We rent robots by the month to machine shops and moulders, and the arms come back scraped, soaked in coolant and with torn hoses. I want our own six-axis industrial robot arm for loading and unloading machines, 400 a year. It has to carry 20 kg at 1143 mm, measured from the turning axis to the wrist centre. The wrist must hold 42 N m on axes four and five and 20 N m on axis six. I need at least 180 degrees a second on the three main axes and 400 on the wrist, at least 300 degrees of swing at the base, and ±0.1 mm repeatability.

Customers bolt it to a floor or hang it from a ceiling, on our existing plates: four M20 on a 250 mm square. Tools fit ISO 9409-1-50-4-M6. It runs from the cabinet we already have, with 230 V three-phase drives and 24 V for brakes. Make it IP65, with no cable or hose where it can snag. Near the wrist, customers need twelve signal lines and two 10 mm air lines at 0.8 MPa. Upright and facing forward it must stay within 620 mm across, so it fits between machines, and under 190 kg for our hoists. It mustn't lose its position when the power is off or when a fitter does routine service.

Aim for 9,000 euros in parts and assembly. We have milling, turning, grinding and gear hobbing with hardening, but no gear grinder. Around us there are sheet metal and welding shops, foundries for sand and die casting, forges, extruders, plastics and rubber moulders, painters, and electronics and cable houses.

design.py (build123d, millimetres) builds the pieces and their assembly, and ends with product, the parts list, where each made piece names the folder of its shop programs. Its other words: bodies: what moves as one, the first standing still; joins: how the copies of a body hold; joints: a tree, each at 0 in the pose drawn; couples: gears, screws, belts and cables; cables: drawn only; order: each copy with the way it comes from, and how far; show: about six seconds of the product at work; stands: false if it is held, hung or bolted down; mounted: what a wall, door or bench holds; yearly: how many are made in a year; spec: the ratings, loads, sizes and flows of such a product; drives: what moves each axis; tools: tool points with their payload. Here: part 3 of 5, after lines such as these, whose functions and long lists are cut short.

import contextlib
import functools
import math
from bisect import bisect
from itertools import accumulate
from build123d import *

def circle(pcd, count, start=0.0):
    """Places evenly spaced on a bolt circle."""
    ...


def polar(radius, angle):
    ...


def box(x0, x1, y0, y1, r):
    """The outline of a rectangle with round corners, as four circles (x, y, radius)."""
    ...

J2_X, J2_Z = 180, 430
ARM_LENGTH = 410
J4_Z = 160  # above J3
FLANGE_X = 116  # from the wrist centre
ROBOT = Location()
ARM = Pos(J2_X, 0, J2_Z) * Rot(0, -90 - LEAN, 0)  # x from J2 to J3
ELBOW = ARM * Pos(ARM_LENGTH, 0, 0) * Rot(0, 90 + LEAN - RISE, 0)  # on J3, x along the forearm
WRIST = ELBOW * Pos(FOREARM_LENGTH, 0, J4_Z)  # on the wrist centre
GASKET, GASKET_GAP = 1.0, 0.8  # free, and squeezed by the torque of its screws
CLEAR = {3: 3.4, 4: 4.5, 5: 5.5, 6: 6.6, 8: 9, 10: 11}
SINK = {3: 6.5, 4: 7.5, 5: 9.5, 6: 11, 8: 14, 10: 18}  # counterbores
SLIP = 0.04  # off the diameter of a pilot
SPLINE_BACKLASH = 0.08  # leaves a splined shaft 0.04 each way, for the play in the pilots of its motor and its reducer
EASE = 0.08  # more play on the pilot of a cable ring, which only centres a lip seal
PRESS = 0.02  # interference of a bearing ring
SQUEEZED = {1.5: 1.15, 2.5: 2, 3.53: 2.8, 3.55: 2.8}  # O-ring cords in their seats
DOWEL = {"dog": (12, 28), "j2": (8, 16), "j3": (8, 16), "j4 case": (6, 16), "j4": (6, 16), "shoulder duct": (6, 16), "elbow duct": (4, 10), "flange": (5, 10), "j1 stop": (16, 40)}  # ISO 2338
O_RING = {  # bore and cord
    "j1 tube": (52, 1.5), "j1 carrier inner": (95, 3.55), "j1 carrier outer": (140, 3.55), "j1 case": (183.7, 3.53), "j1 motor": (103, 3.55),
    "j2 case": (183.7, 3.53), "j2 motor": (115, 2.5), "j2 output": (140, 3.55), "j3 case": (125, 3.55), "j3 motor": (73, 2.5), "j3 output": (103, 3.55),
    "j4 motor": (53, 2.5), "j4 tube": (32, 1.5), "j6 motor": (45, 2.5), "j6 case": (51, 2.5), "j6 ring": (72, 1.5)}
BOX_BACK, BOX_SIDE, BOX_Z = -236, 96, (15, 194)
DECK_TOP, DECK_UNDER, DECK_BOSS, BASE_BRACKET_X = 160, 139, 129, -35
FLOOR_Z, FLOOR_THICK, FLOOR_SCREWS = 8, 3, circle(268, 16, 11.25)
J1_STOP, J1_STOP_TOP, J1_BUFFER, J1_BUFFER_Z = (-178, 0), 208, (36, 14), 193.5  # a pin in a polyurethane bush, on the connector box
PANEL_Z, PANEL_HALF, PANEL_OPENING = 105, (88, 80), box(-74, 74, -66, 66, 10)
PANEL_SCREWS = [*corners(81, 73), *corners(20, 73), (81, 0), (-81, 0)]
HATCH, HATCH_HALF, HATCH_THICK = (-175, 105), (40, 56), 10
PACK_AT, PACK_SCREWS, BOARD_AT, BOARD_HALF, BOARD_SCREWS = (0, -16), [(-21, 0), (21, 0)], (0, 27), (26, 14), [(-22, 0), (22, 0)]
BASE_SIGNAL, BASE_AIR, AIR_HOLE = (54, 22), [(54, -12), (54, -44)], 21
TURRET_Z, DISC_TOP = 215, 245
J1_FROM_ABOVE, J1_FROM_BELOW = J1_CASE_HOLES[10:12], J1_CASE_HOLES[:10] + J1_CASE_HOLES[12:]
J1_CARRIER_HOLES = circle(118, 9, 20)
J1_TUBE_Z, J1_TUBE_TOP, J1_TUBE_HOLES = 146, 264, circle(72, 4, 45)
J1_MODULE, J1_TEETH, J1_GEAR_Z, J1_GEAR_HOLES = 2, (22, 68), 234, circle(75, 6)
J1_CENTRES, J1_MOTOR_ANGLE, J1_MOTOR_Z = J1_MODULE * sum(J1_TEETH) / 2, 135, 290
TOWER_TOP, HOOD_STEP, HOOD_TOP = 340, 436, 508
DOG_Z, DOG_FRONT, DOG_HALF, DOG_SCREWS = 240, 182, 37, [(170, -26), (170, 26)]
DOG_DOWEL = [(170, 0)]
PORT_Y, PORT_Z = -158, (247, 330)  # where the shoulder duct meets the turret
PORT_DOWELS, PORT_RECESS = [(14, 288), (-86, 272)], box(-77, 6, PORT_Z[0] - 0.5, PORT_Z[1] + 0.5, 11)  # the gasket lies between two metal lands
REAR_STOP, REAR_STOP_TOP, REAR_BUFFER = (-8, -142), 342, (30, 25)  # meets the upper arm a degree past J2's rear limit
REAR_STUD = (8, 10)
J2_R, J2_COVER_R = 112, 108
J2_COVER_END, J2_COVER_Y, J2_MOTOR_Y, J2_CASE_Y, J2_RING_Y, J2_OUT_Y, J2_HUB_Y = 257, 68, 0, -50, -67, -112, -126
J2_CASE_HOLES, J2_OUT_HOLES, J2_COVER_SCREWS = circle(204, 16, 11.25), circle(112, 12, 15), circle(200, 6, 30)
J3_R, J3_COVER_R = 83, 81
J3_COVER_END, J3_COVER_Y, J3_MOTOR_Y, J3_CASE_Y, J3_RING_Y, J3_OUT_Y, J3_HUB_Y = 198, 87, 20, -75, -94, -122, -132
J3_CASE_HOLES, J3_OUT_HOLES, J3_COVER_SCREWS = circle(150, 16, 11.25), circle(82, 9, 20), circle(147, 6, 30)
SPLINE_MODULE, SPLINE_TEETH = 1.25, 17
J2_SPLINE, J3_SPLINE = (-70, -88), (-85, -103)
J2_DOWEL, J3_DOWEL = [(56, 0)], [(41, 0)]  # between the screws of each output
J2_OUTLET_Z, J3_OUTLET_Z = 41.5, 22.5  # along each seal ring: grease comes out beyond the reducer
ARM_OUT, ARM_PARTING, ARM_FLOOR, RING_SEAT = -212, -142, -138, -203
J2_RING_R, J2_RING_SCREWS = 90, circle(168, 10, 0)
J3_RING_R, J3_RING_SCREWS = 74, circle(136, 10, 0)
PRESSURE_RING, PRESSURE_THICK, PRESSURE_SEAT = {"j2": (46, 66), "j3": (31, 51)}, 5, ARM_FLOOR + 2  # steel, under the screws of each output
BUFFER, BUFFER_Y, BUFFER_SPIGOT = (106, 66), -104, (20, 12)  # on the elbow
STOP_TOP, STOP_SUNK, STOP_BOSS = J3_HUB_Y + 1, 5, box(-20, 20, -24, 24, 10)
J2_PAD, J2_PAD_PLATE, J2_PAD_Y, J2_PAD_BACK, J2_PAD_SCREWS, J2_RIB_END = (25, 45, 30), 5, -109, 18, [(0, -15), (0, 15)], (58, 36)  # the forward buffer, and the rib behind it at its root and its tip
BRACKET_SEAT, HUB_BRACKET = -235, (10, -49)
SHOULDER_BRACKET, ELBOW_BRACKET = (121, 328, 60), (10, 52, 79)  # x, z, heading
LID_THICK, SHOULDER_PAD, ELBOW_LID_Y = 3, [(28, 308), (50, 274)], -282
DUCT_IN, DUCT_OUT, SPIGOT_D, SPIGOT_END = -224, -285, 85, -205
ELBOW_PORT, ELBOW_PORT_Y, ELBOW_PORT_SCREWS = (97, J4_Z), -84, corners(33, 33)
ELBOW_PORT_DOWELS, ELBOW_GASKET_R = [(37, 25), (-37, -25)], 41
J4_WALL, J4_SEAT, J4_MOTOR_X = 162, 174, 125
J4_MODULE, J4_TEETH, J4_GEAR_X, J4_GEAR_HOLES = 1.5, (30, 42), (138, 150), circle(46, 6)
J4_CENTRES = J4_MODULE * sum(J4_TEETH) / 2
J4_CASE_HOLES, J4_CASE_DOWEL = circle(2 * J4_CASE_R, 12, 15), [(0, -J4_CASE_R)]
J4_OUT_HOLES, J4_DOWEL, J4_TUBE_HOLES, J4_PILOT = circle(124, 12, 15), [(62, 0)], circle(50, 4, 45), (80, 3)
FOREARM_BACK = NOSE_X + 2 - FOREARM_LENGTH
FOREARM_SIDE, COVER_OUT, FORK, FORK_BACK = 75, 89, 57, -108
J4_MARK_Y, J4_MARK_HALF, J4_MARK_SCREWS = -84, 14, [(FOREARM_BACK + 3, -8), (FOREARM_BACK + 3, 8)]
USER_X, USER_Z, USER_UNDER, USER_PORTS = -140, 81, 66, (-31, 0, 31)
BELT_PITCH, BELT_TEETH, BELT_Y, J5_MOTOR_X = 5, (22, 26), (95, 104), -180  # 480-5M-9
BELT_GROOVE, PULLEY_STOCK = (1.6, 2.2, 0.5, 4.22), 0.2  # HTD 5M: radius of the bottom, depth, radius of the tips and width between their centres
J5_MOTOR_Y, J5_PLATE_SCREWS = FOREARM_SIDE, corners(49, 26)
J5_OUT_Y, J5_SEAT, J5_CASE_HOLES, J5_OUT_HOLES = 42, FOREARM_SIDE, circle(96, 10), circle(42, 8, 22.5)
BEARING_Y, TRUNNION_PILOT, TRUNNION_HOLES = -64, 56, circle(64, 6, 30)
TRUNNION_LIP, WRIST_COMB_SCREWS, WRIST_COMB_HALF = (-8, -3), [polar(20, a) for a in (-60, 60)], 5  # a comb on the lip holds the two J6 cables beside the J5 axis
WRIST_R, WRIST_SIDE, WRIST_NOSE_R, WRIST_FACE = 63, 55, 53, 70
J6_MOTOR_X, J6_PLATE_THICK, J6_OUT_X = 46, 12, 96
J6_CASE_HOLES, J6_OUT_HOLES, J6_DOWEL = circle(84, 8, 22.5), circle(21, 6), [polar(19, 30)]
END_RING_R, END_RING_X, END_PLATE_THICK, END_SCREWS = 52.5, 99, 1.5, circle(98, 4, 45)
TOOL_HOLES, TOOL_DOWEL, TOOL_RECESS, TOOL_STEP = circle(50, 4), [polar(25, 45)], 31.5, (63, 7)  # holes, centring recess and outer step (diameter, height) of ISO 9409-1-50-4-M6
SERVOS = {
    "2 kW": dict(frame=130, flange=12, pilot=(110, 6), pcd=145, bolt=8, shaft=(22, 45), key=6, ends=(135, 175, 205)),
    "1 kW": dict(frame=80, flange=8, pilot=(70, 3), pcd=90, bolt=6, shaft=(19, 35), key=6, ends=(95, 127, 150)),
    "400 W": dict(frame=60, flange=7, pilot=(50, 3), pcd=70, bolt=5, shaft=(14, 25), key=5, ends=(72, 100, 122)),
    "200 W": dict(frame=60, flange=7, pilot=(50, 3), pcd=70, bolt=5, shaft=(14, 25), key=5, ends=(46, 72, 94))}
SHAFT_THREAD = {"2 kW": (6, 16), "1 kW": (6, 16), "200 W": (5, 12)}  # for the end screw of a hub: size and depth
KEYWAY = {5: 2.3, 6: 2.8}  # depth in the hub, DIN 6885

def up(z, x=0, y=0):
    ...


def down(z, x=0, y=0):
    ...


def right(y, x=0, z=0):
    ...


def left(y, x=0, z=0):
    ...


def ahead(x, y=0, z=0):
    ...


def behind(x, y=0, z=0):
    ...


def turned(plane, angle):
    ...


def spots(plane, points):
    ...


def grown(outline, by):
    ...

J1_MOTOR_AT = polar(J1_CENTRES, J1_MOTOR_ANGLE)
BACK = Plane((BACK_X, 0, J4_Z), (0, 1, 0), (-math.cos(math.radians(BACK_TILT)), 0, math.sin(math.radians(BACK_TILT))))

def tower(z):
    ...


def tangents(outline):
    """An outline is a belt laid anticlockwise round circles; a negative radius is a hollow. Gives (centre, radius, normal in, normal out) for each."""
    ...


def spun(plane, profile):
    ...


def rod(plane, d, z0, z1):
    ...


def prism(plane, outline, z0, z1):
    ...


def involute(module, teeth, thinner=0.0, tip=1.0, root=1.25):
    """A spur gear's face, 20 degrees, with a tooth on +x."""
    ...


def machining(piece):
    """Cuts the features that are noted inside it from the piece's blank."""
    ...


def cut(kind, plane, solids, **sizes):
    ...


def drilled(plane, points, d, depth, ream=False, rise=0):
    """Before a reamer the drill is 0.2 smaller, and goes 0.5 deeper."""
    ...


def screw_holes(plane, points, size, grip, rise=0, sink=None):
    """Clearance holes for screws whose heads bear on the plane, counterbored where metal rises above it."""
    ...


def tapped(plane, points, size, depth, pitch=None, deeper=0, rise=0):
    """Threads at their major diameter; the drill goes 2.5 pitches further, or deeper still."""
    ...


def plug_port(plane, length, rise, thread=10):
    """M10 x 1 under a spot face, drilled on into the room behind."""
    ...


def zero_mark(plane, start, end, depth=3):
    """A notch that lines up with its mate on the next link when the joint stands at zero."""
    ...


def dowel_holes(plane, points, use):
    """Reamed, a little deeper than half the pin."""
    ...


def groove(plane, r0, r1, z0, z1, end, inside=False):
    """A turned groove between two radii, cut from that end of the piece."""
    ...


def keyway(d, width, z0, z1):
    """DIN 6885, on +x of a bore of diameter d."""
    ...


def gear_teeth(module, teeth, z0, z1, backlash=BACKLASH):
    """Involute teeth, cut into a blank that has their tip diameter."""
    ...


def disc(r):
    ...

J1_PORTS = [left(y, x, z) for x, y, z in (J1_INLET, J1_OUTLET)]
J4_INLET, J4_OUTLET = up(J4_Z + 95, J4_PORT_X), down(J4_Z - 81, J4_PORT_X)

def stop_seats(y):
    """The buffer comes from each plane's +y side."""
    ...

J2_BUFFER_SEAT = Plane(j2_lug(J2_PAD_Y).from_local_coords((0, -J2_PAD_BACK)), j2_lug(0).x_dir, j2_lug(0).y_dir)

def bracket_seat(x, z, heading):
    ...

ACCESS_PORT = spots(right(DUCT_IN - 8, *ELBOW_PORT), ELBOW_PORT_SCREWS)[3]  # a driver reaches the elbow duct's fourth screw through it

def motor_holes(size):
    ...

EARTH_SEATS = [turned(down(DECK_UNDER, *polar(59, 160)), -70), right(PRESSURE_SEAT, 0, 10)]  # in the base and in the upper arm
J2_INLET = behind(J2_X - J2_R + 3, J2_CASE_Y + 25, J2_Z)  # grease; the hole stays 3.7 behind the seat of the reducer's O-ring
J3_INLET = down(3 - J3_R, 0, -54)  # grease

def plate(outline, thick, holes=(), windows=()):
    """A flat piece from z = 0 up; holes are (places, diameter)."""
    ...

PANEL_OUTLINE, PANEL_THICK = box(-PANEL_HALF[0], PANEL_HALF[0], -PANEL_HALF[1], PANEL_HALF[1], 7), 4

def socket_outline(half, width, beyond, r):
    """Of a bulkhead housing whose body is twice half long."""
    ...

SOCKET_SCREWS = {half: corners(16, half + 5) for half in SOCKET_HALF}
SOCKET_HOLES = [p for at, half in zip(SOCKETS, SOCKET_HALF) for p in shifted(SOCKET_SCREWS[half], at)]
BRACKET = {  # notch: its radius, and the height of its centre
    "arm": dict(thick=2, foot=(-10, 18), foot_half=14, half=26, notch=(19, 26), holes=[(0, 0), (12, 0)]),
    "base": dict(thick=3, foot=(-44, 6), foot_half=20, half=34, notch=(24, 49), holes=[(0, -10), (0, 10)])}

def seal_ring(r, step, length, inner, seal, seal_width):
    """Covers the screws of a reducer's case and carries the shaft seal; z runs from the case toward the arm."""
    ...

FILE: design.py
def cable_ring(r, collar):
    """Closes a hub of the upper arm round the duct's spigot; z runs outward from its seat."""
    pilot = r - 14 - (SLIP + EASE) / 2
    return [(44.5, -6, -1.5), (pilot, -6, -0.5), (pilot, 0), (r, 0), (r, 4, -0.5), (collar, 4, 3), (collar, 18, 2), (50, 18, -0.8), (50, 9), (44.5, 9)]


def input_shaft(d, sleeve, mouth, tip, spline):
    """Keyed on the motor's shaft, splined into the reducer; z runs from the motor's face."""
    blank, screw = SPLINE_MODULE * (SPLINE_TEETH + 2) / 2, CLEAR[6] / 2
    return [(d / 2, mouth, -0.5), (sleeve / 2, mouth, -0.5), (sleeve / 2, tip + 6, -2), (blank, tip + 6), (blank, spline, -0.5), (screw, spline), (screw, tip), (d / 2, tip)]


def cable_tube(outer, inner, flange, z0, z1, length):
    return [(inner / 2, 0, -1), (outer / 2 - SLIP / 2, 0, -0.5), (outer / 2 - SLIP / 2, z0), (flange / 2, z0, -0.3), (flange / 2, z1, -0.5),
            (outer / 2 - SLIP / 2, z1), (outer / 2 - SLIP / 2, length, -1), (inner / 2, length, -1)]


def tip_radius(module, teeth):
    return module * (teeth + 2) / 2


def pulley_radius(teeth):
    return round(teeth * BELT_PITCH / math.pi / 2 - 0.57, 2)  # HTD 5M


J1_PINION_R, J1_GEAR_R = (tip_radius(J1_MODULE, n) for n in J1_TEETH)
J4_PINION_R, J4_GEAR_R = (tip_radius(J4_MODULE, n) for n in J4_TEETH)
MOTOR_PULLEY_R, WRIST_PULLEY_R = (pulley_radius(n) for n in BELT_TEETH)
J1_PINION_END, J1_GEAR_WIDE = J1_MOTOR_Z - J1_GEAR_Z + 1, 12
J4_PINION_Z = [x - J4_MOTOR_X for x in J4_GEAR_X]
J6_PLATE_SEAT, END_RING_RECESS = 3 + SQUEEZED[2.5], 36 + SQUEEZED[1.5]  # an O-ring lies under the pilots of the J6 motor and reducer, and round the reducer's case
PULLEY_Z = (BELT_Y[0] - 0.5 - J5_MOTOR_Y, BELT_Y[1] + 0.5 - J5_MOTOR_Y)
J2_RING_SEAT, J3_RING_SEAT, END_RING_SEAT, FLANGE_SEAT, TRUNNION_SEAT = 10, 8, 12, 6.8, 12
TURNED = {
    "j2_seal_ring": seal_ring(J2_R, 27, J2_RING_Y - J2_HUB_Y - 2, 92.5, 92.5, 10),
    "j3_seal_ring": seal_ring(J3_R, 4, J3_RING_Y - J3_HUB_Y - 2, 66, 67.5, 8),
    "j2_cable_ring": cable_ring(J2_RING_R, 59),
    "j3_cable_ring": cable_ring(J3_RING_R, 57),
    "j2_input_shaft": input_shaft(22, 36, 10, 45, J2_MOTOR_Y - J2_SPLINE[1]),
    "j3_input_shaft": input_shaft(19, 32, 6, 35, J3_MOTOR_Y - J3_SPLINE[1]),
    "j1_cable_tube": cable_tube(55, 48, 88, 6, 11, J1_TUBE_TOP - J1_TUBE_Z + 6),
    "j4_cable_tube": cable_tube(35, 30, 62, 11, 15, 124),
    "j1_pinion": [(11, 12, -0.5), (18, 12, -0.5), (18, J1_PINION_END - 14), (J1_PINION_R, J1_PINION_END - 14), (J1_PINION_R, J1_PINION_END), (6, J1_PINION_END), (6, 50), (3.3, 50), (3.3, 45), (11, 45)],
    "j1_centre_gear": [(32, 0, -0.5), (J1_GEAR_R, 0), (J1_GEAR_R, J1_GEAR_WIDE), (58, J1_GEAR_WIDE), (56, 7), (32, 7, -0.5)],
    "j4_pinion": [(7, 4.5, -0.5), (13, 4.5, -0.5), (13, J4_PINION_Z[0]), (J4_PINION_R, J4_PINION_Z[0]), (J4_PINION_R, J4_PINION_Z[1]), (7, J4_PINION_Z[1], -0.5)],
    "j4_gear": [(20, 0, -0.5), (J4_GEAR_R, 0), (J4_GEAR_R, J4_GEAR_X[1] - J4_GEAR_X[0]), (20, J4_GEAR_X[1] - J4_GEAR_X[0], -0.5)],
    "motor_pulley": [(7, 6, -0.5), (13, 6, -0.5), (13, PULLEY_Z[0] - 1.5), (20, PULLEY_Z[0] - 1.5), (20, PULLEY_Z[0]), (MOTOR_PULLEY_R + PULLEY_STOCK, PULLEY_Z[0]),
                     (MOTOR_PULLEY_R + PULLEY_STOCK, PULLEY_Z[1]), (7, PULLEY_Z[1], -0.5)],
    "wrist_pulley": [(7, 0, -0.5), (23, 0), (23, 1.2), (WRIST_PULLEY_R + PULLEY_STOCK, 1.2), (WRIST_PULLEY_R + PULLEY_STOCK, 11.2), (7, 11.2, -0.5)],
    "j5_trunnion": [(16, TRUNNION_LIP[0], -1), ((TRUNNION_PILOT - SLIP) / 2, TRUNNION_LIP[0], -0.5), ((TRUNNION_PILOT - SLIP) / 2, 0), (37.5 + PRESS / 2, 0, -1), (37.5 + PRESS / 2, 19), (40, 19), (40, 21, -0.3),
                    (24.2, 21, 3.5), (24.2, TRUNNION_LIP[1]), (16, TRUNNION_LIP[1], -0.5)],
    "j6_motor_plate": [(25, 0, -0.5), (46.5 - SLIP / 2, 0, -0.5), (46.5 - SLIP / 2, J6_PLATE_THICK, -0.3), (28, J6_PLATE_THICK, -0.5),
                       (28, J6_PLATE_THICK - J6_PLATE_SEAT), (21, J6_PLATE_THICK - J6_PLATE_SEAT), (21, J6_PLATE_SEAT), (25, J6_PLATE_SEAT)],
    "end_ring": [(END_RING_RECESS, -2, -0.3), (46, -2, -0.5), (46, GASKET_GAP), (END_RING_R, GASKET_GAP, -0.5), (END_RING_R, END_RING_X - WRIST_FACE), (36, END_RING_X - WRIST_FACE, -0.5),
                 (36, 0), (END_RING_RECESS, 0)],
    "tool_flange": [(25, -2, -0.5), (28, -2, -0.8), (28, 6), (34.4, 6, -0.5), (34.4, 11), (35, 12), (35, FLANGE_X - J6_OUT_X - TOOL_STEP[1], -0.5), ((TOOL_STEP[0] - SLIP) / 2, FLANGE_X - J6_OUT_X - TOOL_STEP[1]),
                    ((TOOL_STEP[0] - SLIP) / 2, FLANGE_X - J6_OUT_X, -0.8), (TOOL_RECESS / 2, FLANGE_X - J6_OUT_X, -0.5), (TOOL_RECESS / 2, 12),
                    (15.2, 12), (15.2, FLANGE_SEAT), (0, FLANGE_SEAT), (0, 0), (25, 0)]}
TUBE_RING_Z = {"j1": 3, "j4": 20}  # the middle of each cable tube's O-ring
PLUG_THICK, PLUG_GROOVE = 2, TOOL_RECESS + 1
J2_OUTLET, J3_OUTLET = behind(2.5 - J2_R, 0, J2_OUTLET_Z), behind(2.5 - J3_R, 0, J3_OUTLET_Z)
J6_OUTLET = ahead(END_RING_R - 3.5, 0, 18.5)  # grease goes in on the axis, under the flange's plug, and comes out on the left of the end ring


def make_j2_seal_ring():
    with BuildPart() as ring, machining(ring):
        add(spun(up(0), TURNED["j2_seal_ring"]))
        screw_holes(up(J2_RING_SEAT), J2_CASE_HOLES, 8, J2_RING_SEAT, rise=47, sink=13.5)
        plug_port(J2_OUTLET, 19, 2.5)
    return ring.part


def make_j3_seal_ring():
    with BuildPart() as ring, machining(ring):
        add(spun(up(0), TURNED["j3_seal_ring"]))
        screw_holes(up(J3_RING_SEAT), J3_CASE_HOLES, 6, J3_RING_SEAT, rise=28, sink=10.5)
        zero_mark(up(J3_RING_Y - J3_HUB_Y - 2), (0, J3_R - 3), (0, J3_R + 4))
        plug_port(J3_OUTLET, 16, 2.5)
    return ring.part


def make_cable_ring(joint):
    with BuildPart() as ring, machining(ring):
        add(spun(up(0), TURNED[joint + "_cable_ring"]))
        screw_holes(up(4), J2_RING_SCREWS if joint == "j2" else J3_RING_SCREWS, 4, 4)
        if joint == "j2":
            tapped(down(-6, *HUB_BRACKET), BRACKET["arm"]["holes"], 4, 6)
    return ring.part


def make_input_shaft(joint):
    size, motor_y, spline = {"j2": ("2 kW", J2_MOTOR_Y, J2_SPLINE), "j3": ("1 kW", J3_MOTOR_Y, J3_SPLINE)}[joint]
    (d, tip), profile, (z0, z1) = SERVOS[size]["shaft"], TURNED[joint + "_input_shaft"], (motor_y - y for y in spline)
    with BuildPart() as shaft, machining(shaft):
        add(spun(up(0), profile))
        groove(up(0), 8.8, profile[3][0], tip + 6, z0, "+Z")  # run-out for the hob
        groove(up(0), d / 2, d / 2 + 3.2, tip - 4, tip, "-Z", inside=True)  # run-out for the keyway
        keyway(d, 6, profile[0][1], tip - 3)
        gear_teeth(SPLINE_MODULE, SPLINE_TEETH, z0, z1, SPLINE_BACKLASH)
    return shaft.part

def make_cable_tube(joint):
    profile, ring = TURNED[joint + "_cable_tube"], TUBE_RING_Z[joint]
    (r, z0), (flange, z1, _) = profile[2], profile[4]
    with BuildPart() as tube, machining(tube):
        add(spun(up(0), profile))
        groove(up(0), r - 0.3, flange, z1, z1 + 2, "+Z")  # run-out for the grinding wheel
        groove(up(0), r + SLIP / 2 - SQUEEZED[1.5], flange, ring - 1, ring + 1, "+Z" if ring > z1 else "-Z")
        screw_holes(down(z0), J1_TUBE_HOLES if joint == "j1" else J4_TUBE_HOLES, 4, 5)
        if joint == "j4":  # the harness is tied to the tube's end, and turns with the forearm
            for side in (ahead(r, 0, 5), behind(-r, 0, 5), left(r, 0, 5), right(-r, 0, 5)):
                drilled(side, [(0, 0)], 4, 4)
    return tube.part


def make_j1_pinion():
    with BuildPart() as pinion, machining(pinion):
        add(spun(up(0), TURNED["j1_pinion"]))
        groove(up(0), 11, 14.2, 41, 45, "-Z", inside=True)
        keyway(22, 6, 12, 42)
        gear_teeth(J1_MODULE, J1_TEETH[0], J1_PINION_END - 14, J1_PINION_END)
    return pinion.part


def make_j1_centre_gear():
    with BuildPart() as gear, machining(gear):
        add(spun(up(0), TURNED["j1_centre_gear"]))
        screw_holes(up(7), J1_GEAR_HOLES, 4, 7)
        gear_teeth(J1_MODULE, J1_TEETH[1], 0, J1_GEAR_WIDE)
    return gear.part


J4_SET_SCREW, MOTOR_SET_SCREW, WRIST_SET_SCREW = 8.7, 10, 6.2


def make_j4_pinion():
    with BuildPart() as pinion, machining(pinion):
        add(spun(up(0), TURNED["j4_pinion"]))
        keyway(14, 5, 4.5, J4_PINION_Z[1])
        tapped(behind(-13, 0, J4_SET_SCREW), [(0, 0)], 4, 7.5)
        gear_teeth(J4_MODULE, J4_TEETH[0], *J4_PINION_Z)
    return pinion.part


def make_j4_gear():
    wide = J4_GEAR_X[1] - J4_GEAR_X[0]
    with BuildPart() as gear, machining(gear):
        add(spun(up(0), TURNED["j4_gear"]))
        screw_holes(up(wide), J4_GEAR_HOLES, 3, wide)
        gear_teeth(J4_MODULE, J4_TEETH[1], 0, wide)
    return gear.part


def belt_tooth(teeth):
    """One pitch of an HTD 5M pulley, anticlockwise: a groove on +x with a round bottom, flanks that flare by 6 degrees and rounded tips, and the land after it."""
    r, (bottom, deep, tip, mouth), step = pulley_radius(teeth), BELT_GROOVE, 360 / teeth
    half = math.degrees(math.asin(mouth / 2 / (r - tip)))
    (before, _, _, a), (centre, *_), (after, _, b, _) = tangents([(*polar(r - tip, -half), tip), (r - deep + bottom, 0, -bottom), (*polar(r - tip, half), tip)])
    first, last = (Vector(*polar(1, way * half)) for way in (-1, 1))
    return [Edge.make_three_point_arc(first * r, before + (first + a).normalized() * tip, before + a * tip), Edge.make_line(before + a * tip, centre - a * bottom),
            Edge.make_three_point_arc(centre - a * bottom, (r - deep, 0), centre - b * bottom), Edge.make_line(centre - b * bottom, after + b * tip),
            Edge.make_three_point_arc(after + b * tip, after + (last + b).normalized() * tip, last * r),
            Edge.make_three_point_arc(last * r, polar(r, step / 2), polar(r, step - half))]


def belt_grooves(teeth, z0, z1):
    """Cut all round, over the tips too, from a blank that is a little larger."""
    r, tooth = pulley_radius(teeth), belt_tooth(teeth)
    outline = Face(Wire([edge.rotate(Axis.Z, 360 * k / teeth) for k in range(teeth) for edge in tooth]))
    gaps = rod(up(0), 2 * r + 2, z0, z1 + 1).cut(Solid.extrude(up(z0 - 1) * outline, (0, 0, z1 - z0 + 3)))
    cut("belt grooves", up(z1), gaps.solids(), teeth=teeth, r=r, tooth=tooth, deep=BELT_GROOVE[1], depth=z1 - z0)


def make_motor_pulley():
    with BuildPart() as pulley, machining(pulley):
        add(spun(up(0), TURNED["motor_pulley"]))
        belt_grooves(BELT_TEETH[0], *PULLEY_Z)
        keyway(14, 5, 6, PULLEY_Z[1])
        tapped(behind(-13, 0, MOTOR_SET_SCREW), [(0, 0)], 4, 7.5)
    return pulley.part


def make_wrist_pulley():
    with BuildPart() as pulley, machining(pulley):
        add(spun(up(0), TURNED["wrist_pulley"]))
        belt_grooves(BELT_TEETH[1], 1.2, 11.2)
        keyway(14, 5, 0, 11.2)
        tapped(behind(-WRIST_PULLEY_R, 0, WRIST_SET_SCREW), [(0, 0)], 4, 14.5)
    return pulley.part


def make_j5_trunnion():
    with BuildPart() as trunnion, machining(trunnion):
        add(spun(up(0), TURNED["j5_trunnion"]))
        groove(up(0), 37.2, 40, 17.5, 19, "-Z")  # run-out for the grinding wheel
        screw_holes(up(TRUNNION_SEAT), TRUNNION_HOLES, 4, TRUNNION_SEAT, rise=9)
        tapped(down(TRUNNION_LIP[0]), WRIST_COMB_SCREWS, 3, TRUNNION_LIP[1] - TRUNNION_LIP[0] + 1)
    return trunnion.part


def make_j6_motor_plate():
    with BuildPart() as adapter, machining(adapter):
        add(spun(up(0), TURNED["j6_motor_plate"]))
        screw_holes(up(J6_PLATE_THICK), J6_CASE_HOLES, 4, J6_PLATE_THICK)
        tapped(up(J6_PLATE_THICK), motor_holes("200 W"), 5, J6_PLATE_THICK + 1)
    return adapter.part


def make_end_ring():
    with BuildPart() as ring, machining(ring):
        add(spun(up(0), TURNED["end_ring"]))
        screw_holes(up(END_RING_SEAT), J6_CASE_HOLES, 4, END_RING_SEAT + 2, rise=END_RING_X - WRIST_FACE - END_RING_SEAT)
        tapped(up(END_RING_X - WRIST_FACE), END_SCREWS, 3, 6)
        plug_port(J6_OUTLET, 15, 3.5)
    return ring.part


def make_end_plate():
    with BuildPart() as cover:
        plate(disc(END_RING_R), END_PLATE_THICK, [(END_SCREWS, CLEAR[3])], [disc(29)])
    return cover.part


def make_tool_flange():
    """The holes, the centring recess and the outer step of ISO 9409-1-50-4-M6, on a disc of 70. With J6 at zero, the dowel hole points at a screw of the end plate."""
    face = up(FLANGE_X - J6_OUT_X)
    with BuildPart() as flange, machining(flange):
        add(spun(up(0), TURNED["tool_flange"]))
        groove(up(0), TOOL_RECESS / 2, PLUG_GROOVE / 2, 12, 12 + PLUG_THICK, "+Z", inside=True)  # holds the plug
        screw_holes(up(FLANGE_SEAT), J6_OUT_HOLES, 5, FLANGE_SEAT)
        drilled(up(FLANGE_SEAT), CENTRE, CLEAR[10], FLANGE_SEAT + 1)  # the way to the J6 grease inlet
        tapped(face, TOOL_HOLES, 6, 9)
        drilled(face, TOOL_DOWEL, 6, 9, ream=True)
        dowel_holes(down(0), J6_DOWEL, "flange")
    return flange.part


def make_flange_plug():
    """A rubber disc, tight in its groove over the flange's screws and the J6 grease inlet; it is prised out to reach them."""
    with BuildPart() as plug:
        plate(disc(PLUG_GROOVE / 2 + 0.25), PLUG_THICK)
    return plug.part


# ================================================================ bought parts
RUN = 0.05  # running gap inside a bought unit
HEADS = {"ISO4762": {3: (5.5, 3), 4: (7, 4), 5: (8.5, 5), 6: (10, 6), 8: (13, 8), 10: (16, 10)}, "ISO7380": {3: (5.7, 1.65), 4: (7.6, 2.2), 5: (9.5, 2.75)},
         "DIN7984": {8: (13, 5)}, "DIN6900": {4: (7, 5), 6: (10, 7)}}  # the last with its captive washer
HEX_KEY = {"ISO4762": {3: 2.5, 4: 3, 5: 4, 6: 5, 8: 6, 10: 8}, "ISO7380": {3: 2, 4: 2.5, 5: 3}, "ISO4026": {4: 2}, "DIN7984": {8: 5}, "DIN6900": {4: 3, 6: 5}}


def hexagon(flats, z0, z1):
    return Solid.extrude(Face(Wire.make_polygon([(*p, z0) for p in circle(flats / math.cos(math.pi / 6), 6)])), (0, 0, z1 - z0))


@functools.cache
def make_screw(name):
    standard, size = name.split()
    d, length = (int(n) for n in size[1:].split("x"))
    head, high = HEADS[standard][d] if standard in HEADS else (d, 0)
    cylinder = [(head / 2, 0), (head / 2, high, -0.1 * high)]
    top = {"ISO7380": [(head / 2, 0), (head / 2, 0.5 * high, 0.5 * high), (0.4 * d, high)], "ISO4026": [],
           "DIN6900": [(head / 2 + 0.5, 0), (head / 2 + 0.5, 1), (head / 2, 1), cylinder[1]]}.get(standard, cylinder)
    with BuildPart() as screw:
        add(spun(up(0), [(0, -length), (d / 2, -length, -min(0.12 * d, 0.6)), (d / 2, 0), *top, (0, high)]))
        add(hexagon(HEX_KEY[standard][d], high - (0.55 * high or d / 2), high), mode=Mode.SUBTRACT)
    return screw.part


@functools.cache
def make_dowel(d, length):
    with BuildPart() as pin:
        add(spun(up(0), [(0, 0), (d / 2, 0, -0.1 * d), (d / 2, length, -0.1 * d), (0, length)]))
    return pin.part


@functools.cache
def make_shaft_seal(shaft, housing, width):
    """Rubber-cased, with a garter spring; the lip is drawn as it is before the shaft spreads it."""
    r, outer, lip = shaft / 2, housing / 2 + 0.2, 0.7 * width
    with BuildPart() as seal:
        add(spun(up(0), [(r + 0.8, 0), (outer, 0, -0.4), (outer, width, -0.4), (outer - 2, width), (outer - 2, 2), (r + 2.8, 2), (r + 2.8, lip + 1), (r + 1, lip + 1), (r - 0.3, lip)]))
    return seal.part


@functools.cache
def make_wear_sleeve(shaft, length):
    """Thin stainless steel under a seal's lip, bonded on an aluminium spigot with retaining compound"""
    with BuildPart() as sleeve:
        plate(disc(shaft / 2 + 0.28), length, [([(0, 0)], shaft)])
    return sleeve.part


@functools.cache
def make_o_ring(inner, cord):
    with BuildPart() as ring:
        Torus((inner + cord) / 2, cord / 2)
    return ring.part


def race(r, z0, z1, inner=False):
    """Where two parts of a unit run on each other: a rib of the inner one in a groove of the outer."""
    gap, a, b = RUN * inner, z0 + (z1 - z0) / 4, z1 - (z1 - z0) / 4
    points = [(r - gap, z0), (r - gap, a + gap), (r + 3 - gap, a + gap), (r + 3 - gap, b - gap), (r - gap, b - gap), (r - gap, z1)]
    return points if inner else points[::-1]


def key(d, width, z0, z1):
    """DIN 6885 A, on +x of a shaft."""
    return prism(ahead(0), [(0, z0 + width / 2, (width - SLIP) / 2), (0, z1 - width / 2, (width - SLIP) / 2)], 0, d / 2 + KEYWAY[width] - 0.3)


# ---------------------------------------------------------------- servo motors: z along the shaft, from the flange's face
def servo_outlet(size, lead):
    """Where the power (0) or encoder (1) cable leaves its plug, and which way."""
    frame, brake_end, side = SERVOS[size]["frame"], SERVOS[size]["ends"][1], 1 - 2 * lead
    if frame > 60:
        return Vector(frame / 2 + 8, 12 * side, 14 - brake_end), Vector(0, 0, 1)
    if size == "200 W":  # flat plugs that lead toward the J5 axis
        return Vector(frame / 2 + 5.5, 5 * side, -brake_end), Vector(0, 0, 1)
    return Vector(frame / 2, 8 * side, -brake_end - 9), Vector(1, 0, 0)


@functools.cache
def make_stator(size):
    frame, flange, (pilot, pilot_high), pcd, bolt, (shaft, _), _, (end, _, _) = SERVOS[size].values()
    half, notch = frame / 2, SINK[bolt] / 2 + 0.5
    with BuildPart() as stator:
        add(prism(up(0), box(-half, half, -half, half, frame / 12), -end, 0))
        add(spun(up(0), [(0, 0), ((pilot - SLIP) / 2, 0), ((pilot - SLIP) / 2, pilot_high, -0.5), (0, pilot_high)]))
        corner = prism(up(0), box(motor_holes(size)[0][0] - notch, frame, motor_holes(size)[0][1] - notch, frame, notch), -end, -flange)
        add([corner.rotate(Axis.Z, a) for a in range(0, 360, 90)], mode=Mode.SUBTRACT)
        add([rod(p, CLEAR[bolt], -flange, 0) for p in spots(up(0), motor_holes(size))], mode=Mode.SUBTRACT)
        add([rod(up(0), shaft + RUN, -end, pilot_high), rod(up(0), frame * 0.55 + 1, 12 - end, -12)], mode=Mode.SUBTRACT)
    return stator.part


@functools.cache
def make_rotor(size):
    frame, _, _, _, _, (shaft, length), width, (end, brake_end, _) = SERVOS[size].values()
    r, core = shaft / 2 - SLIP / 4, frame * 0.55 / 2
    with BuildPart() as rotor:
        add(spun(up(0), [(0, -brake_end - 8), (4, -brake_end - 8), (4, 2 - brake_end), (r, 2 - brake_end), (r, 12 + RUN - end), (core, 12 + RUN - end), (core, -12 - RUN), (r, -12 - RUN), (r, length, -0.5), (0, length)]))
        add(key(shaft, width, 0.3 * length, 0.88 * length))
        if size in SHAFT_THREAD:
            add(rod(down(length), SHAFT_THREAD[size][0], 0, SHAFT_THREAD[size][1]), mode=Mode.SUBTRACT)
    return rotor.part


@functools.cache
def make_brake(size):
    frame, _, _, _, _, (shaft, _), _, (start, end, _) = SERVOS[size].values()
    with BuildPart() as brake:
        add(spun(up(0), [(4.5, -end), (0.475 * frame, -end, -1), (0.475 * frame, -start), (shaft / 2 + 0.5, -start), (shaft / 2 + 0.5, 1.5 - end), (4.5, 1.5 - end)]))
    return brake.part


@functools.cache
def make_encoder(size):
    """The rear cap, with the keyed plugs of both cables."""
    frame, (_, start, end) = SERVOS[size]["frame"], SERVOS[size]["ends"]
    with BuildPart() as encoder:
        add(spun(up(0), [(0, -end), (0.36 * frame, -end, 3), (0.36 * frame, -start), (4.5, -start), (4.5, -start - 9), (0, -start - 9)]))
        for point, way in (servo_outlet(size, lead) for lead in (0, 1)):
            d, length = {"200 W": (9, 16), "400 W": (12, 20)}.get(size, (15, 32))
            add(rod(Plane(point, z_dir=way), d, -length, 0))
            if way.Z:
                add(rod(ahead(0, point.Y, -start - 10), d - 2, 0.2 * frame, point.X))
    return encoder.part


# ---------------------------------------------------------------- reducers: half sections, then holes as (z from, z to, places, screw, tapped)
S, J4_HUB, J5_BACK = SLIP / 2, J4_GEAR_X[1] - J4_SEAT, J5_SEAT + 10
J6_TIP = J6_MOTOR_X + SERVOS["200 W"]["shaft"][1] - WRIST_FACE  # the wave generator's hub stops on the end of the motor's shaft, and an end screw holds it there
REDUCERS = {
    ("j1", "case"): ([(92.5 - S, 163, -1), (92.5 - S, 195), (111, 195, -0.5), (111, TURRET_Z, -0.5), (95 - S, TURRET_Z), (95 - S, 223, -0.5), *race(80, 163, 223)],
                     [(195, TURRET_Z, J1_FROM_BELOW, 8, False), (TURRET_Z, 195, J1_FROM_ABOVE, 8, True)]),
    ("j1", "output"): ([(28.5, 156), (45 - S, 156, -0.5), (45 - S, DECK_TOP), (80 - RUN, DECK_TOP), *race(80, 163, 223, True)[1:], *race(42, 199, 223), (28.5, 199)],
                       [(DECK_TOP, 184, J1_CARRIER_HOLES, 10, True)]),
    ("j1", "input"): ([(28.5, 199.5), (42 - RUN, 199.5), *race(42, 199, 223, True)[1:-1], (42 - RUN, J1_GEAR_Z), (32 - S, J1_GEAR_Z), (32 - S, 238, -0.5), (28.5, 238)],
                      [(J1_GEAR_Z, 222, J1_GEAR_HOLES, 4, True)]),
    ("j2", "case"): ([(95 - S, 36, -0.5), (95 - S, -J2_CASE_Y), (111, -J2_CASE_Y, -0.5), (111, -J2_RING_Y, -0.5), (92.5 - S, -J2_RING_Y), (92.5 - S, 105, -1), *race(80, 36, 105)],
                     [(-J2_CASE_Y, -J2_RING_Y, J2_CASE_HOLES, 8, False)]),
    ("j2", "output"): ([(19.5, 38), (80 - RUN, 38), *race(80, 36, 105, True)[1:-1], (80 - RUN, -J2_OUT_Y, -0.5), (40 - S, -J2_OUT_Y), (40 - S, 117, -0.5), (0, 117), (0, 97), (9, 97), (9, 88.2), (19.5, 88.2), *race(19.5, 68, 88)[1:-1]],
                       [(-J2_OUT_Y, 92, J2_OUT_HOLES, 10, True)]),
    ("j2", "input"): ([(5, 68), *race(19.5, 68, 88, True), (5, 88)], []),
    ("j3", "case"): ([(66 - S, 63, -0.5), (66 - S, -J3_CASE_Y), (83, -J3_CASE_Y, -0.5), (83, -J3_RING_Y, -0.5), (66 - S, -J3_RING_Y), (66 - S, 118, -1), *race(58, 63, 118)],
                     [(-J3_CASE_Y, -J3_RING_Y, J3_CASE_HOLES, 6, False)]),
    ("j3", "output"): ([(18, 65), (58 - RUN, 65), *race(58, 63, 118, True)[1:-1], (58 - RUN, -J3_OUT_Y, -0.5), (30 - S, -J3_OUT_Y), (30 - S, 126, -0.5), (0, 126), (0, 112), (9, 112), (9, 103.2), (18, 103.2), *race(18, 85, 103)[1:-1]],
                       [(-J3_OUT_Y, 104, J3_OUT_HOLES, 10, True)]),
    ("j3", "input"): ([(5, 85), *race(18, 85, 103, True), (5, 103)], []),
    ("j4", "case"): ([(31, -5), (40 - S, -5, -0.5), (40 - S, 0), (56, 0, -1), (56, 33, -1), *race(39, 9, 33), (31, 9)],
                     [(0, 15, J4_CASE_HOLES, 6, True)]),
    ("j4", "output"): ([(27, 9.5), (39 - RUN, 9.5), *race(39, 9, 33, True)[1:-1], (39 - RUN, 35), (67.5 - S, 35, -1), (67.5 - S, 53, -0.5), (40 - S, 53), (40 - S, 57, -0.5), (17.5, 57, -0.5), (17.5, 45), (18, 44), (18, 30.2), (27, 30.2), *race(27, 10, 30)[1:-1]],
                       [(35, 53, J4_OUT_HOLES, 5, False), (57, 47, J4_TUBE_HOLES, 4, True)]),
    ("j4", "input"): ([(18, J4_HUB - 4), (20 - S, J4_HUB - 4, -0.5), (20 - S, J4_HUB), (27 - RUN, J4_HUB), *race(27, 10, 30, True)[1:], (18, 30)],
                      [(J4_HUB, J4_HUB + 10, J4_GEAR_HOLES, 3, True)]),
    ("j5", "case"): ([(43 - S, 46, -0.5), (43 - S, J5_SEAT), (53.5, J5_SEAT, -0.3), (53.5, J5_BACK, -0.5), (33.5, J5_BACK), (33.5, 94, -0.5), (7.2, 94), (7.2, 82.2), (31, 82.2), *race(31, 46, 82)[1:]],
                     [(J5_SEAT, J5_BACK, J5_CASE_HOLES, 5, False)]),
    ("j5", "output"): ([(0, 39), (12 - S, 39, -0.5), (12 - S, J5_OUT_Y), (31 - RUN, J5_OUT_Y, -0.5), *race(31, 46, 82, True)[1:], *race(22, 68, 82)[:-1], (22, 67.5), (0, 67.5)],
                       [(J5_OUT_Y, 54, J5_OUT_HOLES, 8, True)]),
    ("j5", "input"): ([(0, 68), *race(22, 68, 82, True), (7 - S / 2, 82), (7 - S / 2, BELT_Y[1] + 1.5, -0.5), (0, BELT_Y[1] + 1.5)], []),
    ("j6", "case"): ([(17, -15), (28 - S, -15, -0.5), (28 - S, -12), (46.5 - S, -12, -0.5), (46.5 - S, -2, -0.5), (36 - S, -2), (36 - S, 23, -3), *race(25, -9, 23), (17, -9)],
                     [(-12, -2, J6_CASE_HOLES, 4, False)]),
    ("j6", "output"): ([(18, -8.8), (25 - RUN, -8.8), *race(25, -9, 23, True)[1:-1], (25 - RUN, 26, -0.5), (5, 26), (5, 16), (4.5, 16), (4.5, 13), (6.5, 13), (6.5, 8), (18, 8), *race(18, -9, 6)[1:-1]],
                       [(26, 16.5, J6_OUT_HOLES, 5, True)]),
    ("j6", "input"): ([(7, -19.5, -0.5), (14, -19.5), (14, -8.8), (18 - RUN, -8.8), *race(18, -9, 6, True)[1:], (CLEAR[5] / 2, 6), (CLEAR[5] / 2, J6_TIP), (7, J6_TIP)], [])}
J6_PORT = (26, 16)  # M10 x 1, on the axis of the output: for the end screw of the wave generator, and for grease
UNIT_DOWELS = {("j2", "output"): (-J2_OUT_Y, J2_DOWEL, "j2"), ("j3", "output"): (-J3_OUT_Y, J3_DOWEL, "j3"), ("j4", "case"): (0, J4_CASE_DOWEL, "j4 case"),
               ("j4", "output"): (53, J4_DOWEL, "j4"), ("j6", "output"): (J6_OUT_X - WRIST_FACE, J6_DOWEL, "flange")}


def make_reducer(joint, part):
    profile, holes = REDUCERS[joint, part]
    with BuildPart() as reducer:
        add(spun(up(0), profile))
        for z0, z1, places, size, threaded in holes:
            add([rod(p, size if threaded else CLEAR[size], *sorted((z0, z1))) for p in spots(up(0), places)], mode=Mode.SUBTRACT)
        if (joint, part) in UNIT_DOWELS:
            face, places, use = UNIT_DOWELS[joint, part]
            add([rod(p, DOWEL[use][0], -DOWEL[use][1] / 2, DOWEL[use][1] / 2) for p in spots(up(face), places)], mode=Mode.SUBTRACT)
        if part == "input" and joint in ("j2", "j3"):
            add(Solid.extrude(involute(SPLINE_MODULE, SPLINE_TEETH, tip=1.15, root=0.9), (0, 0, 200)), mode=Mode.SUBTRACT)
        if (joint, part) == ("j5", "input"):
            add(key(14, 5, BELT_Y[0], BELT_Y[1] + 1))
        if (joint, part) == ("j6", "input"):
            with machining(reducer):
                keyway(14, 5, -20, J6_TIP - 1.5)
    return reducer.part


def make_bearing_ring(outer):
    """6815-2RS, 75 x 95 x 10, with C3 clearance, as both rings are pressed"""
    with BuildPart() as ring:
        add(spun(up(0), [(47.5, 0, -0.5), (47.5, 10, -0.5), *race(41.5, 0, 10)] if outer else [(37.5, 0, -0.5), *race(41.5, 0, 10, True), (37.5, 10, -0.5)]))
    return ring.part


def make_belt():
    """480-5M-9, drawn without its teeth"""
    wheels = [(0, 0, WRIST_PULLEY_R), (J5_MOTOR_X, 0, MOTOR_PULLEY_R)]
    with BuildPart() as band:
        plate(grown(wheels, 1.7), BELT_Y[1] - BELT_Y[0], windows=[wheels])
    return band.part


# ---------------------------------------------------------------- fittings
@functools.cache
def make_screw_plug():
    """DIN 908 M10 x 1."""
    with BuildPart() as plug:
        add(spun(up(0), [(0, -8), (5, -8, -0.5), (5, 0), (7, 0), (7, 3, -0.3), (0, 3)]))
        add(hexagon(5, -2, 3), mode=Mode.SUBTRACT)
    return plug.part


def make_centre_plug():
    """DIN 906 M10 x 1"""
    with BuildPart() as plug:
        add(spun(up(0), [(0, -8), (5, -8, -0.5), (5, 0, -0.3), (0, 0)]))
        add(hexagon(5, -4, 0), mode=Mode.SUBTRACT)
    return plug.part


BUFFER_SEAT = 16


def make_buffer():
    """Polyurethane on a steel core, whose spigot takes the blow off the screw."""
    r, length = BUFFER_SPIGOT[0] / 2 - S, BUFFER_SPIGOT[1]
    with BuildPart() as buffer:
        add(spun(up(0), [(4.5, -length), (r, -length, -0.8), (r, 0), (22, 0, 1), (22, 24, 2), (7, 24), (7, BUFFER_SEAT), (4.5, BUFFER_SEAT)]))
    return buffer.part


def make_j1_buffer():
    """Drawn as it is before the pin spreads it"""
    with BuildPart() as bush:
        plate(disc(J1_BUFFER[0] / 2), J1_BUFFER[1], [([(0, 0)], DOWEL["j1 stop"][0] - 0.4)])
    return bush.part


def make_j2_buffer():
    """Polyurethane bonded between two steel plates: the outer one spreads the cone's push over the whole block, and the screws hold the inner one."""
    high, long, thick = J2_PAD
    with BuildPart() as buffer:
        plate(box(-high / 2, high / 2, -long / 2, long / 2, 2), thick, [(J2_PAD_SCREWS, CLEAR[4])])
        add([rod(p, SINK[4], J2_PAD_PLATE, thick) for p in spots(up(0), J2_PAD_SCREWS)], mode=Mode.SUBTRACT)
    return buffer.part


def make_j2_rear_buffer():
    """Polyurethane on a steel plate with a stud"""
    (d, high), (stud, length) = REAR_BUFFER, REAR_STUD
    with BuildPart() as buffer:
        add(spun(up(0), [(0, -length), (stud / 2, -length, -0.6), (stud / 2, 0), (d / 2, 0), (d / 2, high, 1.5), (0, high)]))
    return buffer.part


SOCKET_FLANGE, SOCKET_BACK = 4, -18


def make_bulkhead_connector(half):
    """A housing with its insert and two hooked locking levers."""
    with BuildPart() as housing:
        plate(socket_outline(half, 43, 10, 4), SOCKET_FLANGE, [(SOCKET_SCREWS[half], CLEAR[4])])
        add([prism(up(0), socket_outline(half, 43, 0, 4), 0, 29), prism(up(0), socket_outline(half, 34, -4.5, 2), SOCKET_BACK, 0)])
        add(prism(up(0), socket_outline(half, 34, -4.5, 2), 20, 30), mode=Mode.SUBTRACT)
        for way in (1, -1):
            for lever in ([(-4, 14, 6), (13.5, 23, 4), (9.5, 35, 5), (-4, 42, 5.5)], [(-17.5, 40, 2), (-4, 40, 2), (-4, 45.5, 2), (-17.5, 46, 2)]):
                add([prism(ahead(x), [((half + v) * way, z, r) for v, z, r in lever][::way], 0, 2) for x in (-23.4, 21.4)])
            add(rod(ahead(0, (half + 13.5) * way, 23), 6, -22, 22))
    return housing.part


def make_connector_seal(half):
    with BuildPart() as seal:
        plate(socket_outline(half, 43, 10, 4), GASKET, [(SOCKET_SCREWS[half], CLEAR[4])], [socket_outline(half, 35, -4, 2)])
    return seal.part


FITTING_BACK, UNION_BACK, ELBOW_MOUTH = -12, -29, (-27, 0, -18)


@functools.cache
def make_air_fitting():
    """Bulkhead push-in union for 10 mm tube, M20 x 1; each tube goes 21 in"""
    with BuildPart() as fitting:
        add(spun(up(0), [(5, UNION_BACK), (8.5, UNION_BACK, 1), (8.5, -24), (10, -24, -0.6), (10, 10), (8.5, 10), (8.5, 15, 1), (5, 15), (5, -6), (4, -6), (4, -8), (5, -8)]))
        add(hexagon(24, 0, 5).cut(rod(up(0), 16, 0, 5)))
    return fitting.part


@functools.cache
def make_air_elbow():
    """Bulkhead push-in elbow for 10 mm tube, M20 x 1"""
    reach, _, drop = ELBOW_MOUTH
    with BuildPart() as fitting:
        add(spun(up(0), [(0, drop - 9), (9, drop - 9, 6), (9, -1), (10, -1), (10, 22, -0.6), (8.5, 22), (8.5, 25, 1), (0, 25)]))
        add([hexagon(24, -5, 0).rotate(Axis.Z, 30), rod(ahead(0, 0, drop), 17, reach, 0)])
        add([rod(up(0), 10, 4, 25), rod(up(0), 8, drop - 3, 4), rod(ahead(0, 0, drop), 10, reach, reach + 21), rod(ahead(0, 0, drop), 7, reach, 0)], mode=Mode.SUBTRACT)
    return fitting.part


@functools.cache
def make_signal_socket():
    """M12, twelve pins, with an M16 x 1.5 body"""
    with BuildPart() as socket:
        add(spun(up(0), [(0, FITTING_BACK), (5, FITTING_BACK), (5, -9), (8, -9, -0.6), (8, 4), (7, 4), (7, 11, -0.5), (5.5, 11), (5.5, 5), (0, 5)]))
        add(hexagon(19, 0, 4))
    return socket.part


@functools.cache
def make_lock_nut(d, flats):
    with BuildPart() as nut:
        add(hexagon(flats, 0, 5).cut(rod(up(0), d, 0, 5)))
    return nut.part


@functools.cache
def make_earth_lug():
    with BuildPart() as lug:
        plate([(0, 0, 4), (0, -10, 3)], 1, [([(0, 0)], 4.3)])
        add(rod(right(-8, 0, 2.8), 5.5, 0, 9))
    return lug.part


PACK_EARS, SPACER = 2, 4


def make_battery_pack():
    """Two ER14505 cells in a holder"""
    with BuildPart() as pack:
        plate([(x, y, 4) for x, y in PACK_SCREWS], PACK_EARS, [(PACK_SCREWS, CLEAR[3])])
        add(prism(up(0), box(-16.5, 16.5, -27, 27, 2), 0, 9))
        add([rod(right(0, x, 9), 14.5, -25, 25) for x in (-7.5, 7.5)])
    return pack.part


@functools.cache
def make_spacer():
    with BuildPart() as spacer:
        plate(disc(3), SPACER, [([(0, 0)], 3.2)])
    return spacer.part


# ================================================================ where the pieces sit
def on(frame, plane):
    return frame * plane.location


def laid(frame, plane):
    """A gasket on this face; it is drawn free, and squeezed by its cover."""
    return on(frame, plane.offset((GASKET_GAP - GASKET) / 2))


J2_AXIS = lambda side, y: side(y, J2_X, J2_Z)
J4_AXIS = lambda side, x: side(x, 0, J4_Z)
MOTORS = {  # size, and the flange's face with x toward the plugs
    1: ("2 kW", on(ROBOT, turned(down(J1_MOTOR_Z, *J1_MOTOR_AT), 180 - J1_MOTOR_ANGLE))),
    2: ("2 kW", on(ROBOT, turned(J2_AXIS(right, J2_MOTOR_Y), -90))),
    3: ("1 kW", on(ELBOW, turned(right(J3_MOTOR_Y), 90))),
    4: ("400 W", on(ELBOW, turned(ahead(J4_MOTOR_X, 0, J4_Z + J4_CENTRES), -90))),
    5: ("400 W", on(WRIST, turned(left(J5_MOTOR_Y, J5_MOTOR_X), 180))),
    6: ("200 W", on(WRIST, turned(ahead(J6_MOTOR_X), 180)))}
SHAFT = {n: place for n, (_, place) in MOTORS.items()}
J1_INPUT = ROBOT * Rot(0, 0, J1_MOTOR_ANGLE + 180 / J1_TEETH[1])
J2_UNIT, J3_UNIT, J4_UNIT, J5_UNIT, J6_UNIT = on(ROBOT, J2_AXIS(right, 0)), on(ELBOW, right(0)), on(ELBOW, J4_AXIS(ahead, J4_SEAT)), on(WRIST, left(0)), on(WRIST, ahead(WRIST_FACE))
J2_RING, J3_RING = on(ROBOT, J2_AXIS(right, J2_RING_Y)), on(ELBOW, right(J3_RING_Y))
J2_CABLE_RING, J3_CABLE_RING = on(ARM, right(RING_SEAT)), on(ARM, turned(right(RING_SEAT, ARM_LENGTH), 180))
J4_GEAR, J4_TUBE = on(ELBOW, J4_AXIS(behind, J4_GEAR_X[1])), J4_UNIT * down(72).location
GEAR_CASE_AT = ELBOW * Pos(0, 0, J4_Z)
WRIST_PULLEY, TRUNNION, TOOL = on(WRIST, right(BELT_Y[1] + 1.7)), on(WRIST, right(-WRIST_SIDE)), on(WRIST, ahead(J6_OUT_X))
J5_PLATE, J6_PLATE = on(WRIST, left(J5_MOTOR_Y, J5_MOTOR_X)), on(WRIST, ahead(J6_MOTOR_X))
TURRET_COMB, WRIST_COMB = on(ROBOT, tower(J1_MOTOR_Z)), on(TRUNNION, up(TRUNNION_LIP[1]))
J1_TUBE, BASE_BRACKET = on(ROBOT, up(J1_TUBE_Z - 6)), on(ROBOT, down(DECK_BOSS, BASE_BRACKET_X))
STOPS, BUFFER_AT = [on(ARM, seat) for seat in stop_seats(STOP_TOP - STOP_SUNK)], on(ELBOW, right(BUFFER_Y, *BUFFER))
J2_BUFFER, J2_REAR_BUFFER = on(ARM, J2_BUFFER_SEAT), on(ROBOT, up(REAR_STOP_TOP, *REAR_STOP))
PRESSURE_RINGS, J4_MARK = [on(ARM, right(PRESSURE_SEAT, x)) for x in (0, ARM_LENGTH)], on(WRIST, right(J4_MARK_Y))
BRACKETS = [on(ROBOT, bracket_seat(*SHOULDER_BRACKET)), on(J2_CABLE_RING, down(-6, *HUB_BRACKET)), on(ELBOW, bracket_seat(*ELBOW_BRACKET))]
FACES = {  # the faces that take a gasket and a cover
    "floor": (ROBOT, down(FLOOR_Z)), "panel": (ROBOT, behind(BOX_BACK, 0, PANEL_Z)), "hatch": (ROBOT, right(-BOX_SIDE, *HATCH)), "hood": (ROBOT, tower(TOWER_TOP)),
    "j2": (ROBOT, J2_AXIS(left, J2_COVER_Y)), "j3": (ELBOW, left(J3_COVER_Y)), "j4": (ELBOW, BACK), "right": (WRIST, right(-FOREARM_SIDE)), "left": (WRIST, left(FOREARM_SIDE)),
    "turret_port": (ROBOT, right(PORT_Y)), "elbow_port": (ELBOW, right(ELBOW_PORT_Y, *ELBOW_PORT)),
    "shoulder_lid": (ROBOT, right(DUCT_OUT + LID_THICK + GASKET_GAP)), "elbow_lid": (ELBOW, right(ELBOW_LID_Y)),
    "wrist": (WRIST, ahead(WRIST_FACE)), "end": (WRIST, ahead(END_RING_X))}
COVER = {name: on(frame, plane.offset(GASKET_GAP)) for name, (frame, plane) in FACES.items()}
PANEL = on(COVER["panel"], down(PANEL_THICK))
PACK, BOARD = on(COVER["hatch"], down(0, *PACK_AT)), on(COVER["hatch"], down(-SPACER, *BOARD_AT))
EARTH_LUGS = [on(frame, seat) for frame, seat in zip((ROBOT, ARM), EARTH_SEATS)]

PLUGS = {
    "j1 in": ("turret", on(ROBOT, J1_PORTS[0])), "j1 out": ("base", on(ROBOT, J1_PORTS[1])), "j2 in": ("turret", on(ROBOT, J2_INLET)), "j2 out": ("turret", on(J2_RING, J2_OUTLET)),
    "j3 out": ("elbow", on(J3_RING, J3_OUTLET)), **{use: ("elbow", on(ELBOW, p)) for use, p in (("j3 in", J3_INLET), ("j4 in", J4_INLET), ("j4 out", J4_OUTLET), ("access", ACCESS_PORT))},
    "j6 out": ("wrist", on(J6_UNIT, J6_OUTLET))}
DOWELS = {  # body, the piece that the pins are pressed into, frame, its face, places
    "j1 stop": ("base", "Base", ROBOT, up(J1_STOP_TOP - DOWEL["j1 stop"][1] / 2), [J1_STOP]), "dog": ("turret", "Turret", ROBOT, down(DOG_Z), DOG_DOWEL),
    "j2": ("upper arm", "J2 reducer output", ARM, right(J2_OUT_Y), J2_DOWEL), "j3": ("upper arm", "J3 reducer output", ARM, right(J3_OUT_Y, ARM_LENGTH), J3_DOWEL),
    "shoulder duct": ("turret", "Turret", ROBOT, right(PORT_Y), PORT_DOWELS), "elbow duct": ("elbow", "Elbow housing", ELBOW, right(ELBOW_PORT_Y, *ELBOW_PORT), ELBOW_PORT_DOWELS),
    "j4 case": ("elbow", "J4 reducer case", J4_UNIT, down(0), J4_CASE_DOWEL), "j4": ("forearm", "J4 reducer output", WRIST, ahead(FOREARM_BACK), J4_DOWEL),
    "flange": ("flange", "Tool flange", TOOL, down(0.5), J6_DOWEL)}  # the last goes down to the floor of its hole
DUCT_SLEEVES = [on(ROBOT, J2_AXIS(left, DUCT_IN + 1)), on(ELBOW, left(DUCT_IN + 1))]
AIR_FITTINGS, AIR_ELBOWS = [on(PANEL, down(0, *p)) for p in BASE_AIR], [on(WRIST, up(USER_UNDER, USER_X, y)) for y in USER_PORTS[::2]]
AIR_NUTS = [*(on(at, down(-PANEL_THICK)) for at in AIR_FITTINGS), *(on(at, up(USER_Z - USER_UNDER)) for at in AIR_ELBOWS)]
SIGNAL_SOCKETS = [on(PANEL, down(0, *BASE_SIGNAL)), on(WRIST, up(USER_Z, USER_X, USER_PORTS[1]))]
CENTRE = [(0, 0)]
RING_SEATS = {  # body, frame, and the face from which the ring stands out
    "j1 tube": ("base", J1_TUBE, up(TUBE_RING_Z["j1"] - SQUEEZED[1.5] / 2)), "j1 carrier inner": ("base", ROBOT, down(DECK_TOP)), "j1 carrier outer": ("base", ROBOT, down(DECK_TOP)),
    "j1 case": ("turret", ROBOT, up(223)), "j1 motor": ("turret", SHAFT[1], up(6)), "j2 case": ("turret", J2_UNIT, down(36)), "j2 motor": ("turret", SHAFT[2], up(0)),
    "j2 output": ("upper arm", J2_UNIT, up(-J2_OUT_Y)), "j3 output": ("upper arm", J3_UNIT, up(-J3_OUT_Y)), "j3 case": ("elbow", J3_UNIT, down(63)), "j3 motor": ("elbow", SHAFT[3], up(0)),
    "j4 motor": ("elbow", SHAFT[4], up(0)), "j4 tube": ("forearm", J4_TUBE, up(TUBE_RING_Z["j4"] - SQUEEZED[1.5] / 2)),
    "j6 motor": ("wrist", J6_PLATE, down(J6_PLATE_SEAT)), "j6 case": ("wrist", J6_PLATE, up(J6_PLATE_THICK - J6_PLATE_SEAT)), "j6 ring": ("wrist", J6_UNIT, up(-1 - SQUEEZED[1.5] / 2))}


def o_rings(*size):
    """Every O-ring of one size, in its place."""
    return [on(frame, face.offset(SQUEEZED[size[1]] / 2)) * make_o_ring(*size) for use, (_, frame, face) in RING_SEATS.items() if O_RING[use] == size]


def ring_name(use):
    same = [other for other in RING_SEATS if O_RING[other] == O_RING[use]]
    return "O-ring {}x{}-{}".format(*O_RING[use], same.index(use) + 1)


def dowels(*size):
    """Every dowel pin of one size, in its place."""
    return [on(frame, spot.offset(-size[1] / 2)) * make_dowel(*size) for use, (_, _, frame, face, places) in DOWELS.items() if DOWEL[use] == size for spot in spots(face, places)]


def dowel_names(use):
    before = sum(len(DOWELS[other][4]) for other in list(DOWELS)[:list(DOWELS).index(use)] if DOWEL[other] == DOWEL[use])
    return ["Dowel pin {}x{}-{}".format(*DOWEL[use], before + k + 1) for k in range(len(DOWELS[use][4]))]


def plug_name(use):
    return f"Screw plug-{list(PLUGS).index(use) + 1}"


def cap(d, length):
    return f"ISO4762 M{d}x{length}"


def motor_screws(n, body, length):
    size, place = MOTORS[n]
    return body, cap(SERVOS[size]["bolt"], length), place, down(-SERVOS[size]["flange"]), motor_holes(size)


# The screws of the reducers are of class 12.9. With head and thread on steel they get their full torque: M10 65 N m, M5 9 N m.
# Heads on aluminium get what it bears: 20 N m in the J2 seal ring, 10 N m in the J3 seal ring and on the elbow's J4 wall, 12 N m in the wrist body.
# The M5 in the forearm go 12 deep and get 7.35 N m, half of what strips them. Each of these joints slips at 1.6 times its peak torque or more.
SCREWS = {  # body, screw, frame, the plane that the heads bear on, places
    "j1 tube": ("base", cap(4, 12), ROBOT, up(J1_TUBE_Z + 5), J1_TUBE_HOLES),
    "j1 carrier": ("base", cap(10, 40), ROBOT, down(DECK_UNDER + 1), J1_CARRIER_HOLES),
    "floor": ("base", "ISO7380 M4x10", COVER["floor"], up(FLOOR_THICK), FLOOR_SCREWS),
    "panel": ("base", cap(4, 12), COVER["panel"], up(PANEL_THICK), PANEL_SCREWS),
    "sockets": ("base", cap(4, 10), PANEL, down(-SOCKET_FLANGE - GASKET_GAP), SOCKET_HOLES),
